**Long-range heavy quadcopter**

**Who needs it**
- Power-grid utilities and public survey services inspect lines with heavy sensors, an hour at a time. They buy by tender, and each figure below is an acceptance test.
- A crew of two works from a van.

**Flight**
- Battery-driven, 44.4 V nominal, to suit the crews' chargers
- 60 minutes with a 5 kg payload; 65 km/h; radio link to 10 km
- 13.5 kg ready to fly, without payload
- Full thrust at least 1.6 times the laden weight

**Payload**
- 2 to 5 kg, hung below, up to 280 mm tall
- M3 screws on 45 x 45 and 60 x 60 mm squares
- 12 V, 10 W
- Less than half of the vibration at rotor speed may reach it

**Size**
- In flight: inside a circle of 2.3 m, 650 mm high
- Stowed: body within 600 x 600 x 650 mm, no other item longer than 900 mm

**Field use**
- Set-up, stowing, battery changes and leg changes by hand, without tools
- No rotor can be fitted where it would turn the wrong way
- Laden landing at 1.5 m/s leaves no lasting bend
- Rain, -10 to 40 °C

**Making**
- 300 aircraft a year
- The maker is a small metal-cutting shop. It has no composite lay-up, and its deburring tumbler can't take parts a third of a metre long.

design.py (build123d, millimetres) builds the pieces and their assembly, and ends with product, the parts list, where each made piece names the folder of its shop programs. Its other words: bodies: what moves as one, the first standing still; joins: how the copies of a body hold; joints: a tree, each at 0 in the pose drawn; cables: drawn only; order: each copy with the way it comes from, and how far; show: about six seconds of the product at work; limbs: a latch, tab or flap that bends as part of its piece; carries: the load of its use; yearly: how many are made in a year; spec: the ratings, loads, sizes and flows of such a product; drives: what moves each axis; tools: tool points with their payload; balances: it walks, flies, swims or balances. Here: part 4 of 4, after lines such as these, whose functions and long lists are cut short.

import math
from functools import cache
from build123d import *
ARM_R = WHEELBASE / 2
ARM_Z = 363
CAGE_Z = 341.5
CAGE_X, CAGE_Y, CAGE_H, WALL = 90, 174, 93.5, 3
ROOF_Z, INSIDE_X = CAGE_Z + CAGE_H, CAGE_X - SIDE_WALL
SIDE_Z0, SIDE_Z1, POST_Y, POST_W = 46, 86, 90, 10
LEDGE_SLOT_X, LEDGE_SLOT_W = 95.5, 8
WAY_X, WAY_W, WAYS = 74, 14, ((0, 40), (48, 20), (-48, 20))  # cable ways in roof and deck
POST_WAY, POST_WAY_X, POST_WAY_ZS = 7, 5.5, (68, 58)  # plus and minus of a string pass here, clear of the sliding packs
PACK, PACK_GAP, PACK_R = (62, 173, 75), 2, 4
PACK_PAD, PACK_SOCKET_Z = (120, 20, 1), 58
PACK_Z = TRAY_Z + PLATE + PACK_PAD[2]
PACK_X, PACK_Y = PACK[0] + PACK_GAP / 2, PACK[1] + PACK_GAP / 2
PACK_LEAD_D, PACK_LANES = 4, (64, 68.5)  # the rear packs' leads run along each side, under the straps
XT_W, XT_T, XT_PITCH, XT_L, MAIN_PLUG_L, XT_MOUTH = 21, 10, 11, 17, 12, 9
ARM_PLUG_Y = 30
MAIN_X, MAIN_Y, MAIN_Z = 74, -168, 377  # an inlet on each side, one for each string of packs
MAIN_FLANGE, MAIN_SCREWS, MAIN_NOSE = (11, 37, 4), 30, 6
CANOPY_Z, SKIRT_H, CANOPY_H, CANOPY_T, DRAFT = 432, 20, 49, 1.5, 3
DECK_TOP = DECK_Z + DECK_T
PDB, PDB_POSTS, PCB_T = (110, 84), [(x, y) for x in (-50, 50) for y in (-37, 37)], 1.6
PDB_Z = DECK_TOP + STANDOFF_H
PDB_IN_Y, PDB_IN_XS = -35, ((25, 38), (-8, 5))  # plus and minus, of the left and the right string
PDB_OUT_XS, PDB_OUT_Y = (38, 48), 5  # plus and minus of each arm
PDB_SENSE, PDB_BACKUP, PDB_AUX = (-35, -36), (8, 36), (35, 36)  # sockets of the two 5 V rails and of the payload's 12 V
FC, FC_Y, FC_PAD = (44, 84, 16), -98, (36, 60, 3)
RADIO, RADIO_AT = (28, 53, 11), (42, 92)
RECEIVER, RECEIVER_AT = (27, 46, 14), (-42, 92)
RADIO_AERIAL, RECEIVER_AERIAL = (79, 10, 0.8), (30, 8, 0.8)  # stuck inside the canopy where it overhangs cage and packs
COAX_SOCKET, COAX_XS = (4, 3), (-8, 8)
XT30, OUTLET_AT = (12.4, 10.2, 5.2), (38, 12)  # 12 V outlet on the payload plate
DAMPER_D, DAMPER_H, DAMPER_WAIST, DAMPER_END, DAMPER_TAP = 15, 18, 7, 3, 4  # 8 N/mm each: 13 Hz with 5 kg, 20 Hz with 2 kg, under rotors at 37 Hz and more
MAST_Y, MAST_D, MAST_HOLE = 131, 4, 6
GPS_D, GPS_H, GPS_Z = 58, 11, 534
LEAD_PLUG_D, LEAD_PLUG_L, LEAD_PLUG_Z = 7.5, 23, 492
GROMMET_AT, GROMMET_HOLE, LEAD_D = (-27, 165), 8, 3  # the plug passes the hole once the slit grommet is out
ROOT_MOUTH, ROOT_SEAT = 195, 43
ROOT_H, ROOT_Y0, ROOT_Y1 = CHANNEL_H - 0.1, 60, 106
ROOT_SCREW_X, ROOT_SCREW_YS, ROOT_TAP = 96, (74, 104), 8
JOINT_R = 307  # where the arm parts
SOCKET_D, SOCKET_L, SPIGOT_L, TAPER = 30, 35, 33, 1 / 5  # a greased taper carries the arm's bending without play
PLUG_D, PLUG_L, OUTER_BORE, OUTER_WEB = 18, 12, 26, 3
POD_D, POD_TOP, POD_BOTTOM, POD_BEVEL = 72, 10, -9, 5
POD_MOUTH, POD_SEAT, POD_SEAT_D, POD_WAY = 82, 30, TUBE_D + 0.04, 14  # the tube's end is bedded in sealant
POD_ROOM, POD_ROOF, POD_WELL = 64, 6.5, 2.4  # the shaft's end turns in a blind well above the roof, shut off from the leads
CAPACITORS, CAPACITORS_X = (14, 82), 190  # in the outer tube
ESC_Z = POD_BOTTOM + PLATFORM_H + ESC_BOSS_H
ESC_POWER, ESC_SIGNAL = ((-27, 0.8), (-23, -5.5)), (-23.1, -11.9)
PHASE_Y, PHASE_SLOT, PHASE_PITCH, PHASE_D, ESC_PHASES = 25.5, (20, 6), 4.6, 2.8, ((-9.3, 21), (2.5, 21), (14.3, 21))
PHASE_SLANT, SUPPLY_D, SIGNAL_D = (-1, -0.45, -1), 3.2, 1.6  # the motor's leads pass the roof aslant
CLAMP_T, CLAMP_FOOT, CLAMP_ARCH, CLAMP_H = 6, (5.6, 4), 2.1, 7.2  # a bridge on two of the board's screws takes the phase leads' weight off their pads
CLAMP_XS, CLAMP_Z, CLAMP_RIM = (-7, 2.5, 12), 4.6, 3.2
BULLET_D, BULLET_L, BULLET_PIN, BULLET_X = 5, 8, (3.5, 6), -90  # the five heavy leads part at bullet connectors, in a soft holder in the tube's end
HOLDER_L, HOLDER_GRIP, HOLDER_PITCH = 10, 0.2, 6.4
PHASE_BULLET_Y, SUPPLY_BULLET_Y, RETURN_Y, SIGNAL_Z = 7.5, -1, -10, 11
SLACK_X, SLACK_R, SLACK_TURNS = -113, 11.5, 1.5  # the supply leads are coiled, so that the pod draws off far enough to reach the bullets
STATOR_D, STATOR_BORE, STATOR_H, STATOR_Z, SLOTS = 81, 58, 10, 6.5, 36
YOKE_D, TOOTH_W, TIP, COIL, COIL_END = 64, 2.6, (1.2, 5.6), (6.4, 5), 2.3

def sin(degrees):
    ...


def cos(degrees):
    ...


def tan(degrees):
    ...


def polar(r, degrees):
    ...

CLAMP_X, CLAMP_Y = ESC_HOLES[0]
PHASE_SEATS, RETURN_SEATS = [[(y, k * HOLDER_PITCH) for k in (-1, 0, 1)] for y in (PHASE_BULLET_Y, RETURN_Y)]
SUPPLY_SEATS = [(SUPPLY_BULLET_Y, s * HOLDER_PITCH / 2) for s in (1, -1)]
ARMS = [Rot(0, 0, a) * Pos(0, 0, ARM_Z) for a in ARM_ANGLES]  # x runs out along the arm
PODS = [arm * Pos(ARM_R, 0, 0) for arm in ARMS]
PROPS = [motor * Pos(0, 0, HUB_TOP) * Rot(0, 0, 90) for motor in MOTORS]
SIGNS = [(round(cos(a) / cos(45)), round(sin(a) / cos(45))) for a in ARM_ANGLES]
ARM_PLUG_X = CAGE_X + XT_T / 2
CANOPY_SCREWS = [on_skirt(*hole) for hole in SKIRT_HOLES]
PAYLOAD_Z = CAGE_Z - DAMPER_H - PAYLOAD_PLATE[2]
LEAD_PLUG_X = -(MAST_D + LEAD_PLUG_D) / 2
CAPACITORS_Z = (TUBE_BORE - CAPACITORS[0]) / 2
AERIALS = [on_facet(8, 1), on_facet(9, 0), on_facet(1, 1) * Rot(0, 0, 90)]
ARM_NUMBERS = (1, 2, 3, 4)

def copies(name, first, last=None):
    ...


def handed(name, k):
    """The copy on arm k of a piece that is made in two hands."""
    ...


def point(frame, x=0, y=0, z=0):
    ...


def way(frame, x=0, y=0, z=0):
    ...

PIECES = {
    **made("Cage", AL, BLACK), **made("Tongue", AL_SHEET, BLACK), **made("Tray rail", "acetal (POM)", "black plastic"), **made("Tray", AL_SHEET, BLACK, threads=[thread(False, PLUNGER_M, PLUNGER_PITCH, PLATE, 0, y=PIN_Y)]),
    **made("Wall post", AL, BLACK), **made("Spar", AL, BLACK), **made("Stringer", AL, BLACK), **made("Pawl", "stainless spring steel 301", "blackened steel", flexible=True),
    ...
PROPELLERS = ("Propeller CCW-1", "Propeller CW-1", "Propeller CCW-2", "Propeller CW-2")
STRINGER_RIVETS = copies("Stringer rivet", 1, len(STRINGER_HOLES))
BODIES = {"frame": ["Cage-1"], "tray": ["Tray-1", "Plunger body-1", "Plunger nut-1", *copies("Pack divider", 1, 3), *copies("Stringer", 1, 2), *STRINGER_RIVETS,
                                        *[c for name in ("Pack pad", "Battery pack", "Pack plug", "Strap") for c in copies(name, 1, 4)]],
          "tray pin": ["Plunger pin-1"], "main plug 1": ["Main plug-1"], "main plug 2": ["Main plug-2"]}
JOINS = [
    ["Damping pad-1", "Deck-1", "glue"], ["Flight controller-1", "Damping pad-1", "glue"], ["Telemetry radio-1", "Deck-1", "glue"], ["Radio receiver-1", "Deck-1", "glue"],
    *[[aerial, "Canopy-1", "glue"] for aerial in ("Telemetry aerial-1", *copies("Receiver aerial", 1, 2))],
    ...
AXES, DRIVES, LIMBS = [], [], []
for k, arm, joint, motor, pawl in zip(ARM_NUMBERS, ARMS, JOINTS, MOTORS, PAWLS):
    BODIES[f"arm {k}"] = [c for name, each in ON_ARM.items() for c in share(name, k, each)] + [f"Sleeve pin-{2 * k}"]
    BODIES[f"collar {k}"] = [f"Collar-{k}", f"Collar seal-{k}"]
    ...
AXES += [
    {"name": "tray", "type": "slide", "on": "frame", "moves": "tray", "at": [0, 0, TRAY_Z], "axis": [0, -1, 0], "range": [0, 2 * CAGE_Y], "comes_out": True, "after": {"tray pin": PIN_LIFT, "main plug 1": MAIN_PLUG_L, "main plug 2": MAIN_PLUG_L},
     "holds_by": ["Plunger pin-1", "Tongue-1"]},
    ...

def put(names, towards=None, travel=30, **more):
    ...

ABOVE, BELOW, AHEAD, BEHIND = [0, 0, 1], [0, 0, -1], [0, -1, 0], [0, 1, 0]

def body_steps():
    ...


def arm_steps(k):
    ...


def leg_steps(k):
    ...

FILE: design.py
def last_steps():
    deck = [put("Deck-1"), put(copies("Standoff", 9, 12), ABOVE), put(copies("Standoff nut", 1, 4), BELOW), {"group": "power board", "steps": [put("Power board-1"), put(copies("Arm fuse", 1, 4), BELOW)]}, put("@power board", ABOVE), put(copies("Deck washer", 17, 20), ABOVE), put(copies("Deck screw", 17, 20), ABOVE),
            {"group": "mast", "steps": [put("Mast foot-1"), put("Mast pin-1", BELOW), put("Mast-1", ABOVE), put("Set screw-2", [1, 0, 0])]}, put("@mast", ABOVE), put("Mast screw-1", BELOW),
            put(["Damping pad-1", "Telemetry radio-1", "Radio receiver-1"], ABOVE), put("Flight controller-1", ABOVE)]
    canopy = [put("Canopy-1"), *[put(aerial, way(place, z=1), 12) for aerial, place in zip(("Telemetry aerial-1", *copies("Receiver aerial", 1, 2)), AERIALS)]]
    head = [put("Mast head-1"), put("Mast pin-2", ABOVE), put("Satellite receiver-1", ABOVE)]
    screws = [step for n, place in enumerate(CANOPY_SCREWS, 1) for step in (
        {"group": f"canopy screw {n}", "steps": [put(f"Canopy screw-{n}"), put(f"Canopy washer-{n}", way(place, z=-1), 12)]}, put(f"@canopy screw {n}", way(place, z=1), 12))]
    tray = [put("Tray-1"), put(copies("Stringer", 1, 2), ABOVE), put(STRINGER_RIVETS, ABOVE), put(copies("Pack pad", 1, 4), ABOVE), put("Battery pack-1", ABOVE), put("Pack divider-1", [1, 0, 0]), put("Battery pack-2", ABOVE, 80),
            put("Pack divider-3", BEHIND), put("Battery pack-3", ABOVE, 80), put("Pack divider-2", [1, 0, 0]), put("Battery pack-4", ABOVE, 80),
            put(copies("Strap", 1, 4), in_place="tied"), put(copies("Pack plug", 1, 2), AHEAD), put(copies("Pack plug", 3, 4), BEHIND)]
    return [
        put(copies("Standoff", 1, 8) + copies("Flush standoff", 1, 8), ABOVE), {"group": "deck", "steps": deck}, put("@deck", ABOVE), put(copies("Deck washer", 1, 16), ABOVE), put(copies("Deck screw", 1, 16), ABOVE),
        {"group": "canopy", "steps": canopy}, put("@canopy", ABOVE, 110), *screws, put(["Lead grommet-1", "Mast grommet-1"], ABOVE, 60),
        {"group": "mast head", "steps": head}, put("@mast head", ABOVE), put("Set screw-1", [1, 0, 0]), put("Lead plug-1", [-1, 0, 0]), put("Cable tie-1", in_place="tied"),
        put(list(PROPELLERS), ABOVE), put(copies("Clamp disc", 1, 4), ABOVE), put(copies("Propeller screw", 1, 16), ABOVE),
        {"group": "tray", "steps": tray}, put("@tray", AHEAD, 2 * CAGE_Y + 40), put("Plunger nut-1", AHEAD), put(["Plunger body-1", "Plunger pin-1"], ABOVE, 12), put(copies("Main plug", 1, 2), AHEAD),
    ]


def cable(d, colour, *through):
    return {"d": d, "finish": f"{colour} plastic", "through": [[body, list(place), list(direction)] for body, place, direction in through]}


def on(body, frame, place, direction):
    return body, point(frame, *place), way(frame, *direction)


def bent(body, frame, d, *corners):
    """A lead from corner to corner, with bends of three diameters' radius."""
    corners = [Vector(c) for c in corners]
    legs = [(b - a).normalized() for a, b in zip(corners, corners[1:])]
    found = [(corners[0], legs[0])]
    for corner, before, after in zip(corners[1:], legs, legs[1:]):
        reach = 3 * d * tan(before.get_angle(after) / 2)
        found += [(corner - before * reach, before), (corner + after * reach, after)]
    return [on(body, frame, *spot) for spot in [*found, (corners[-1], legs[-1])]]


def coil(side):
    """Places and directions of a supply lead's slack, from the bullets to the capacitor pack."""
    def spot(t):
        r = HOLDER_PITCH / 2 + (SLACK_R - HOLDER_PITCH / 2) * sin(180 * t) ** 1.5
        y, z = polar(side * r, 90 + 360 * SLACK_TURNS * (3 - 2 * t) * t * t)
        return Vector(SLACK_X - (SLACK_X + CAPACITORS_X - 15) * t, y, z)
    return [(spot(n / 12), spot(n / 12 + 0.001) - spot(n / 12)) for n in range(2, 12)]


def pod_cables(k):
    """No lead has slack in the pod; they leave it side by side through its neck."""
    arm, pod, board, found = f"arm {k}", PODS[k - 1], ESC_Z + PCB_T, []
    neck, fanned, near, far = POD_SEAT - POD_MOUTH - 3, BULLET_X + BULLET_L + 5, BULLET_X + BULLET_L, BULLET_X - BULLET_L
    slant, winding, under = Vector(PHASE_SLANT), POD_TOP + STATOR_Z - COIL_END - PHASE_D / 2, 2.6
    for n, (seat, (x, *lane)) in enumerate(zip(PHASE_SEATS, ((-29.5, 4.8, -0.2), (-25, 3.7, 2.7), (-23, 0.8, 2.9)))):  # from the motor
        slot = Vector((n - 1) * PHASE_PITCH, PHASE_Y, (POD_TOP + POD_ROOF) / 2)
        above, below = slot + slant * (slot.Z - winding), slot + slant * (slot.Z - under)
        found.append(cable(PHASE_D, "black", *bent(arm, pod, PHASE_D, above + Vector(5, 5, 0), above, below, (x, *lane), (neck, *lane), (fanned, *seat), (near, *seat))))
    level, turn = board + CLAMP_Z, CLAMP_Y - CLAMP_T / 2 - 3 * PHASE_D
    ways = ([(CLAMP_XS[0], turn, level), (-20, turn, level), (-31, -1.6, -0.2)], [(CLAMP_XS[1], turn, level), (-9, turn, 2.7), (-31, -2.2, 2.7)],
            [(CLAMP_XS[2], turn, level), (-2, turn - 1, level - 1.3), (-16, turn - 3.2, level), (-31, -4.6, 0.2)])
    for pad, x, corners, n, later in zip(ESC_PHASES, CLAMP_XS, ways, (1, 2, 0), (6, 6, 0)):  # from the board, past the holder and back
        seat, (y, z), loop = RETURN_SEATS[n], PHASE_SEATS[n], far - 3 * PHASE_D - 1
        found.append(cable(PHASE_D, "black", *bent(arm, pod, PHASE_D, (*pad, board + PHASE_D / 2), (x, CLAMP_Y + CLAMP_T, level), *corners, (neck - later, *corners[-1][1:]),
                                                   (fanned, *seat), (loop, *seat), (loop, y, z), (far, y, z))))
    for colour, s, pad, seat in zip(("red", "black"), (1, -1), ESC_POWER, SUPPLY_SEATS):
        lane = (1.7 * s, board + SUPPLY_D / 2)
        over = [(neck - 3, *lane), (neck - 13, lane[0], seat[1] - 2)] if s > 0 else [(neck, *lane)]
        found += [cable(SUPPLY_D, colour, *bent(arm, pod, SUPPLY_D, (*pad, lane[1]), (-32, *lane), *over, (fanned, *seat), (near, *seat))),
                  cable(SUPPLY_D, colour, on(arm, pod, (far, *seat), (-1, 0, 0)), on(arm, pod, (SLACK_X + 4, *seat), (-1, 0, 0)), *[on(arm, pod, *spot) for spot in coil(s)],
                        on(arm, pod, (-CAPACITORS_X, 0, CAPACITORS_Z - s * HOLDER_PITCH / 2), (-1, 0, 0)))]
    lane, hand = (-4.4, 3.3), 1 if k % 2 else -1
    found.append(cable(SIGNAL_D, "white", *bent(arm, pod, SIGNAL_D, (*ESC_SIGNAL, board + 4.2), (ESC_SIGNAL[0] - 1.5, ESC_SIGNAL[1] + 1.5, lane[1]), (-31, *lane), (neck, *lane), (neck - 8, lane[0], SIGNAL_Z - 2), (fanned, 0, SIGNAL_Z),
                                                (SLACK_X, 0, SIGNAL_Z), (SLACK_X - 22, 0, 0), (28 - CAPACITORS_X, 0, 0), (-CAPACITORS_X - 10, 9, -6), (-CAPACITORS_X - 35, -9, -6), (-CAPACITORS_X - 60, 9, -6),
                                                (-CAPACITORS_X - 85, -9, -6), (JOINT_R - ARM_R + 10, -6 * hand, 0), (JOINT_R - SPIGOT_L + PLUG_L - ARM_R, -6 * hand, 0))))
    return found

def arm_cables(k):
    (sx, sy), arm, pod, outer = SIGNS[k - 1], ARMS[k - 1], PODS[k - 1], f"arm {k}"
    top, socket, plug, way_x, hand = PDB_Z + PCB_T, JOINT_R - SOCKET_L - PLUG_L, JOINT_R - SPIGOT_L + PLUG_L, ROOT_SCREW_X, sx * sy
    found = []
    for colour, s, pad_x, drop_x in zip(("red", "black"), (1, -1), PDB_OUT_XS, (WAY_X + 4.3, WAY_X + 0.9)):
        z, y, rise = ARM_Z + s * XT_PITCH / 2, sy * 2.5, (drop_x - pad_x) / 2
        waves = [(10 * hand, s * 6), (-10 * hand, s * 6), (10, s * 6) if hand > 0 else (3.5 * s - 6, 0)]
        found += [
            cable(SUPPLY_D, colour, ("frame", (sx * pad_x, sy * PDB_OUT_Y, top), ABOVE), ("frame", (sx * (pad_x + rise), sy * 4, top + rise), (sx, 0, 0)), ("frame", (sx * drop_x, y, top), BELOW),
                  ("frame", (sx * drop_x, y, z + 11.5), BELOW), ("frame", (sx * (drop_x + 10), y, z + 1.5), (sx, 0, 0)), ("frame", (sx * ARM_PLUG_X, sy * (ARM_PLUG_Y - XT_L), z), (0, sy, 0))),
            # Slack in the inner tube lets the pair of channel plugs be lifted off its tape and parted outside the channel
            cable(SUPPLY_D, colour, ("frame", (sx * ARM_PLUG_X, sy * (ARM_PLUG_Y + XT_L), z), (0, sy, 0)), ("frame", (sx * way_x, sy * (ROOT_Y0 + 1), ARM_Z + s * 1.7), (0, sy, 0)),
                  ("frame", (sx * way_x, sy * (way_x - 6), ARM_Z + s * 1.7), (0, sy, 0)), on("frame", arm, (way_x / cos(45) + 6, 0, s * 1.7), (1, 0, 0)),
                  on("frame", arm, (ROOT_MOUTH - ROOT_SEAT + 2, 0, s * 1.7), (1, 0, 0)), *[on("frame", arm, (ROOT_MOUTH - 18 + 28 * n, *wave), (1, 0, 0)) for n, wave in enumerate(waves)],
                  on("frame", arm, (socket, 0, hand * s * 4), (1, 0, 0))),
            cable(SUPPLY_D, colour, on(outer, arm, (plug, 0, hand * s * 4), (1, 0, 0)), on(outer, arm, (JOINT_R + OUTER_WEB + 5, hand * s * 3, 0), (1, 0, 0)),
                  on(outer, pod, (-CAPACITORS_X - CAPACITORS[1], hand * s * 3, CAPACITORS_Z), (1, 0, 0))),
        ]
    port_y, way_y, lane = FC_Y + (8 if sy < 0 else 24), sy * WAYS[1][0], ARM_Z + XT_W / 2 + 2
    over = [("frame", (sx * (FC[0] / 2 - 1), port_y, FC_PORT_Z), (sx, 0, 0)), ("frame", (sx * 60, port_y + 12, FC_PORT_Z + 2 + 3 * (sy > 0)), (sx, 1 if sy < 0 else 0, 0))]
    over += [("frame", (sx * 84, -54, FC_PORT_Z - 2), BEHIND), ("frame", (sx * 84, 22, FC_PORT_Z - 2), BEHIND)] if sy > 0 else []
    return found + [  # the signal lead joins the power leads in the channel, and keeps to the side of the bore that they leave free
        cable(SIGNAL_D, "white", *over, ("frame", (sx * (WAY_X - 2), way_y, DECK_TOP), BELOW), ("frame", (sx * (WAY_X - 2), way_y, ROOF_Z - 6), BELOW),
              ("frame", (sx * 80, sy * 18, lane + 4), (0, -sy, -0.8)), ("frame", (sx * (CAGE_X - 2), sy * 10, lane - 3), (sx, 0, 0)), ("frame", (sx * (way_x + 2.7), sy * 22, lane + 1), (0, sy, 0)),
              ("frame", (sx * (way_x + 2.7), sy * (ARM_PLUG_Y + XT_L - 2), lane), (0, sy, 0)), ("frame", (sx * (way_x + 2.7), sy * ROOT_Y0, ARM_Z), (0, sy, 0)),
              ("frame", (sx * (way_x + 2.7), sy * (way_x - 7), ARM_Z), (0, sy, 0)), on("frame", arm, (way_x / cos(45) + 8, -hand * 3.5, 0), (1, 0, 0)), on("frame", arm, (socket, -6 * hand, 0), (1, 0, 0))),
    ] + pod_cables(k)


FC_PORT_Z = DECK_TOP + FC_PAD[2] + FC[2] / 2


def string_cables(n, sx):
    """One side's two packs in series, their inlet, and its pair to the power board."""
    top, mate, back, plug = PDB_Z + PCB_T, MAIN_Y - MAIN_NOSE - MAIN_PLUG_L, MAIN_Y - MAIN_NOSE + XT_L, f"main plug {n}"
    cups, level, middle, lane_x = PACK_Y + MAIN_PLUG_L, PACK_Z + PACK_SOCKET_Z, sx * (PACK[0] + PACK_GAP) / 2, sx * (PACK_X + PACK_LEAD_D / 2)
    right, left, inlet = middle + XT_PITCH / 2, middle - XT_PITCH / 2, sx * MAIN_X

    def beside(cup, lane, reach):
        """From a cup of the rear pack's plug, forward under the straps."""
        z = PACK_Z + lane
        return [("tray", (cup, cups, level), BEHIND), ("tray", ((cup + lane_x) / 2, cups + reach, z), (sx, 0, 0)), ("tray", (lane_x, PACK_Y, z), AHEAD), ("tray", (lane_x, -PACK_Y, z), AHEAD)]

    found = [
        cable(PACK_LEAD_D, "red", ("tray", (right, -cups, level), AHEAD), ("tray", ((right + inlet) / 2, -cups - 20, level - 18), (sx, 0, -0.7)), (plug, (inlet, mate, MAIN_Z + XT_PITCH / 2), BEHIND)),
        cable(PACK_LEAD_D, "red", *beside(left, PACK_LANES[1], 17 + 4 * sx), ("tray", ((left + lane_x) / 2, -cups - 18, level + 7), (-sx, 0, 0)), ("tray", (left, -cups, level), BEHIND)),
        cable(PACK_LEAD_D, "black", *beside(right, PACK_LANES[0], 17 - 4 * sx), ("tray", (inlet + 4 * sx, mate - 22, level - 22), BELOW), (plug, (inlet, mate, MAIN_Z - XT_PITCH / 2), BEHIND)),
    ]
    for colour, s, pads, way_y, way_z in zip(("red", "black"), (1, -1), PDB_IN_XS, (-WAYS[1][0] - 4, -WAYS[1][0] + 5), POST_WAY_ZS):
        z, x, pad_x, post_x = MAIN_Z + s * XT_PITCH / 2, sx * (WAY_X + 3.5), pads[n - 1], sx * (INSIDE_X - POST_WAY_X)
        found.append(cable(5, colour, ("frame", (inlet, back, z), BEHIND), *[("frame", (post_x, side * (POST_W / 2 + 3) - POST_Y, CAGE_Z + way_z), BEHIND) for side in (-1, 1)],
                           ("frame", (x, way_y, ROOF_Z - 4), ABOVE), ("frame", (x, way_y, top), ABOVE),
                           ("frame", ((x + pad_x) / 2, way_y + 2, top + (17 if s * sx > 0 else 23)), (-sx, 0, 0)), ("frame", (pad_x, PDB_IN_Y, top), BELOW)))
    return found


def aerial_cables():
    """Each has slack to lift the canopy and pull its plug."""
    rear, low, high = RECEIVER_AT[1] + RECEIVER[1] / 2 + COAX_SOCKET[1], DECK_TOP + RECEIVER[2] / 2, CANOPY_Z + CANOPY_H - 8
    ends = [on("frame", place, (0, 0, RADIO_AERIAL[2]), (0, 0, -1)) for place in AERIALS]
    left, right = [RECEIVER_AT[0] + x for x in COAX_XS]
    return [
        cable(1.2, "black", ("frame", (RADIO_AT[0], RADIO_AT[1] + RADIO[1] / 2 + COAX_SOCKET[1], DECK_TOP + RADIO[2] / 2), BEHIND), ("frame", (68, 165, low + 8), BEHIND), ("frame", (12, 170, low + 6), (-1, 0, 0)), ends[0]),
        cable(1.2, "black", ("frame", (left, rear, low), BEHIND), ("frame", (-88, 135, low + 8), (-1, 0.5, 0)), ("frame", (-62, 160, low + 4), BEHIND), ends[1]),
        cable(1.2, "black", ("frame", (right, rear, low), BEHIND), ("frame", (-18, 116, high - 6), AHEAD), ("frame", (22, 50, high), AHEAD), ("frame", (23, -20, high + 5), AHEAD), ("frame", (21, -50, high + 5), AHEAD),
              ("frame", (60, -110, high - 6), AHEAD), ("frame", (45, -165, low + 6), AHEAD), ends[2]),
    ]


def body_cables():
    top, fc_end = PDB_Z + PCB_T, FC_Y + FC[1] / 2
    high = top + 18
    return [
        *string_cables(1, -1), *string_cables(2, 1), *aerial_cables(),
        cable(2.5, "red", ("frame", (-6, fc_end, FC_PORT_Z), BEHIND), ("frame", (-22, -45, top + 10), (-1, 0.3, 0.2)), ("frame", (*PDB_SENSE, top + 4), BELOW)),
        cable(2.5, "red", ("frame", (12, fc_end, FC_PORT_Z), BEHIND), ("frame", (12, -30, top + 8), BEHIND), ("frame", (8, 20, high), BEHIND), ("frame", (*PDB_BACKUP, top + 4), BELOW)),
        *[cable(1.6, "red", ("frame", (*PDB_BACKUP, top + 4), ABOVE), ("frame", (x / 2, y - length / 2 - 18, top + 9), (x, 20, 0)), ("frame", (0.8 * x, y - length / 2, DECK_TOP + 6), BEHIND))
          for (x, y), length in ((RADIO_AT, RADIO[1]), (RECEIVER_AT, RECEIVER[1]))],
        cable(2, "red", ("frame", (*PDB_AUX, top + 4), ABOVE), ("frame", (55, 24, top + 20), (1, -0.6, 0)), ("frame", (WAY_X + 2, 14, DECK_TOP), BELOW), ("frame", (WAY_X + 2, 14, ROOF_Z - 10), BELOW),
              ("frame", (WAY_X + 2, 10, ARM_Z + 8), BELOW), ("frame", (CAGE_X - 2, 9, ARM_Z), (1, 0, 0)), ("frame", (LEDGE_SLOT_X, 19, CAGE_Z + WALL), BELOW),
              ("frame", (LEDGE_SLOT_X - 10, 18, CAGE_Z - 9), (-1, 0, 0)), ("frame", (OUTLET_AT[0] + XT30[0] / 2, OUTLET_AT[1], CAGE_Z - DAMPER_H + XT30[2] / 2), (-1, 0, 0))),
        cable(2, "grey", ("frame", (16, fc_end, FC_PORT_Z), BEHIND), ("frame", (16, -10, high), BEHIND), ("frame", (RADIO_AT[0], RADIO_AT[1] - RADIO[1] / 2, DECK_TOP + 6), BEHIND)),
        cable(2, "grey", ("frame", (-17, fc_end, FC_PORT_Z), BEHIND), ("frame", (-15, -10, high), BEHIND), ("frame", (RECEIVER_AT[0], RECEIVER_AT[1] - RECEIVER[1] / 2, DECK_TOP + 7), BEHIND)),
        cable(LEAD_D, "black", ("frame", (-1.5, fc_end, FC_PORT_Z), BEHIND), ("frame", (-2, -10, high), BEHIND), ("frame", (-16, MAST_Y, top + 10), BEHIND), ("frame", (*GROMMET_AT, CANOPY_Z + CANOPY_H - 6), ABOVE),
              ("frame", (*GROMMET_AT, CANOPY_Z + CANOPY_H), ABOVE), ("frame", (GROMMET_AT[0] + 4, GROMMET_AT[1] - 7, CANOPY_Z + CANOPY_H + 8), (1, -1.6, 0)),
              ("frame", (LEAD_PLUG_X - 4.5, MAST_Y + 7.5, CANOPY_Z + CANOPY_H + 2), (1, -1.6, 0)), ("frame", (LEAD_PLUG_X, MAST_Y, LEAD_PLUG_Z), ABOVE)),
        cable(LEAD_D, "black", ("frame", (LEAD_PLUG_X, MAST_Y, LEAD_PLUG_Z + LEAD_PLUG_L), ABOVE), ("frame", (LEAD_PLUG_X, MAST_Y + 11, GPS_Z), ABOVE)),
    ]


SPINS = {f"rotor {k}": 1 if k % 2 else -1 for k in ARM_NUMBERS}

product = {
    "name": "Long-range heavy quadcopter",
    "yearly": 300,
    "pieces": PIECES,
    "bodies": BODIES,
    "joins": JOINS,
    "joints": AXES,
    "limbs": LIMBS,
    "drives": DRIVES,
    "tools": [{"on": "Payload plate-1", "at": [0, 0, PAYLOAD_Z], "payload_kg": 5}],
    "carries": [{"on": ["Payload plate-1"], "newtons": 49}],
    "balances": True,
    # Rails: 44.4 V, 44 A in hover and 136 A at peak, from two strings, left and right, of two fused 6S packs in series (12 AWG).
    #   Each string has its own XT90-S (22 A in hover, 68 A at peak, of 90) and 10 AWG pair to the power board.
    #   Each arm has its own 60 A fuse under the power board.
    #   Three fused 100 V converters on the power board: 5 V 1 A for flight controller and satellite receiver (0.74 A); a second 5 V 1 A for the two radios (0.2 A),
    #   which the flight controller falls back on; 12 V 1 A for the payload outlet.
    # Each motor: its speed controller in the pod, by three phase leads with bullet connectors. 3.5 N m take 34 A; the controller holds that limit by its shunt, cuts the bridge at 50 A
    #   and throttles back when it is hot. A 14 AWG pair through channel plug, arm connector (40 A), capacitor pack and two bullet connectors feeds the controller,
    #   and a twisted pair from the flight controller gives it the throttle. Commutation is sensorless: no encoder, no brake.
    # Flight controller: both 5 V rails, battery voltage and current from the power board; it reads satellite receiver, radio receiver and telemetry radio, whose aerials hang on coaxial leads.
    # Stop: the arming switch in the satellite receiver and the radio's motor cut stop all four drives; the two main plugs isolate the packs.
    "cables": [c for k in ARM_NUMBERS for c in arm_cables(k)] + body_cables(),
    "order": body_steps() + [step for k in ARM_NUMBERS for step in arm_steps(k) + leg_steps(k)] + last_steps(),
    "show": [
        {"move": {name: 360 * s for name, s in SPINS.items()}, "seconds": 1.5, "steady": True},
        {"move": {name: 2880 * s for name, s in SPINS.items()}, "seconds": 3.5, "steady": True},
        {"move": {name: 3240 * s for name, s in SPINS.items()}, "seconds": 1.5, "steady": True},
    ],
    "spec": {
        "grams": 13500,  # 18.5 kg at take-off, less 5 kg of payload
        "volts": 44.4, "watts": 1950, "run_hours": 1, "use": "aircraft, outdoor",
        "loads": [{"on": handed("Bell", k), "newtons": 90, "way": ABOVE, "at": point(prop)} for k, prop in zip(ARM_NUMBERS, PROPS)],  # peak thrust, at 3300 rpm
    },
}
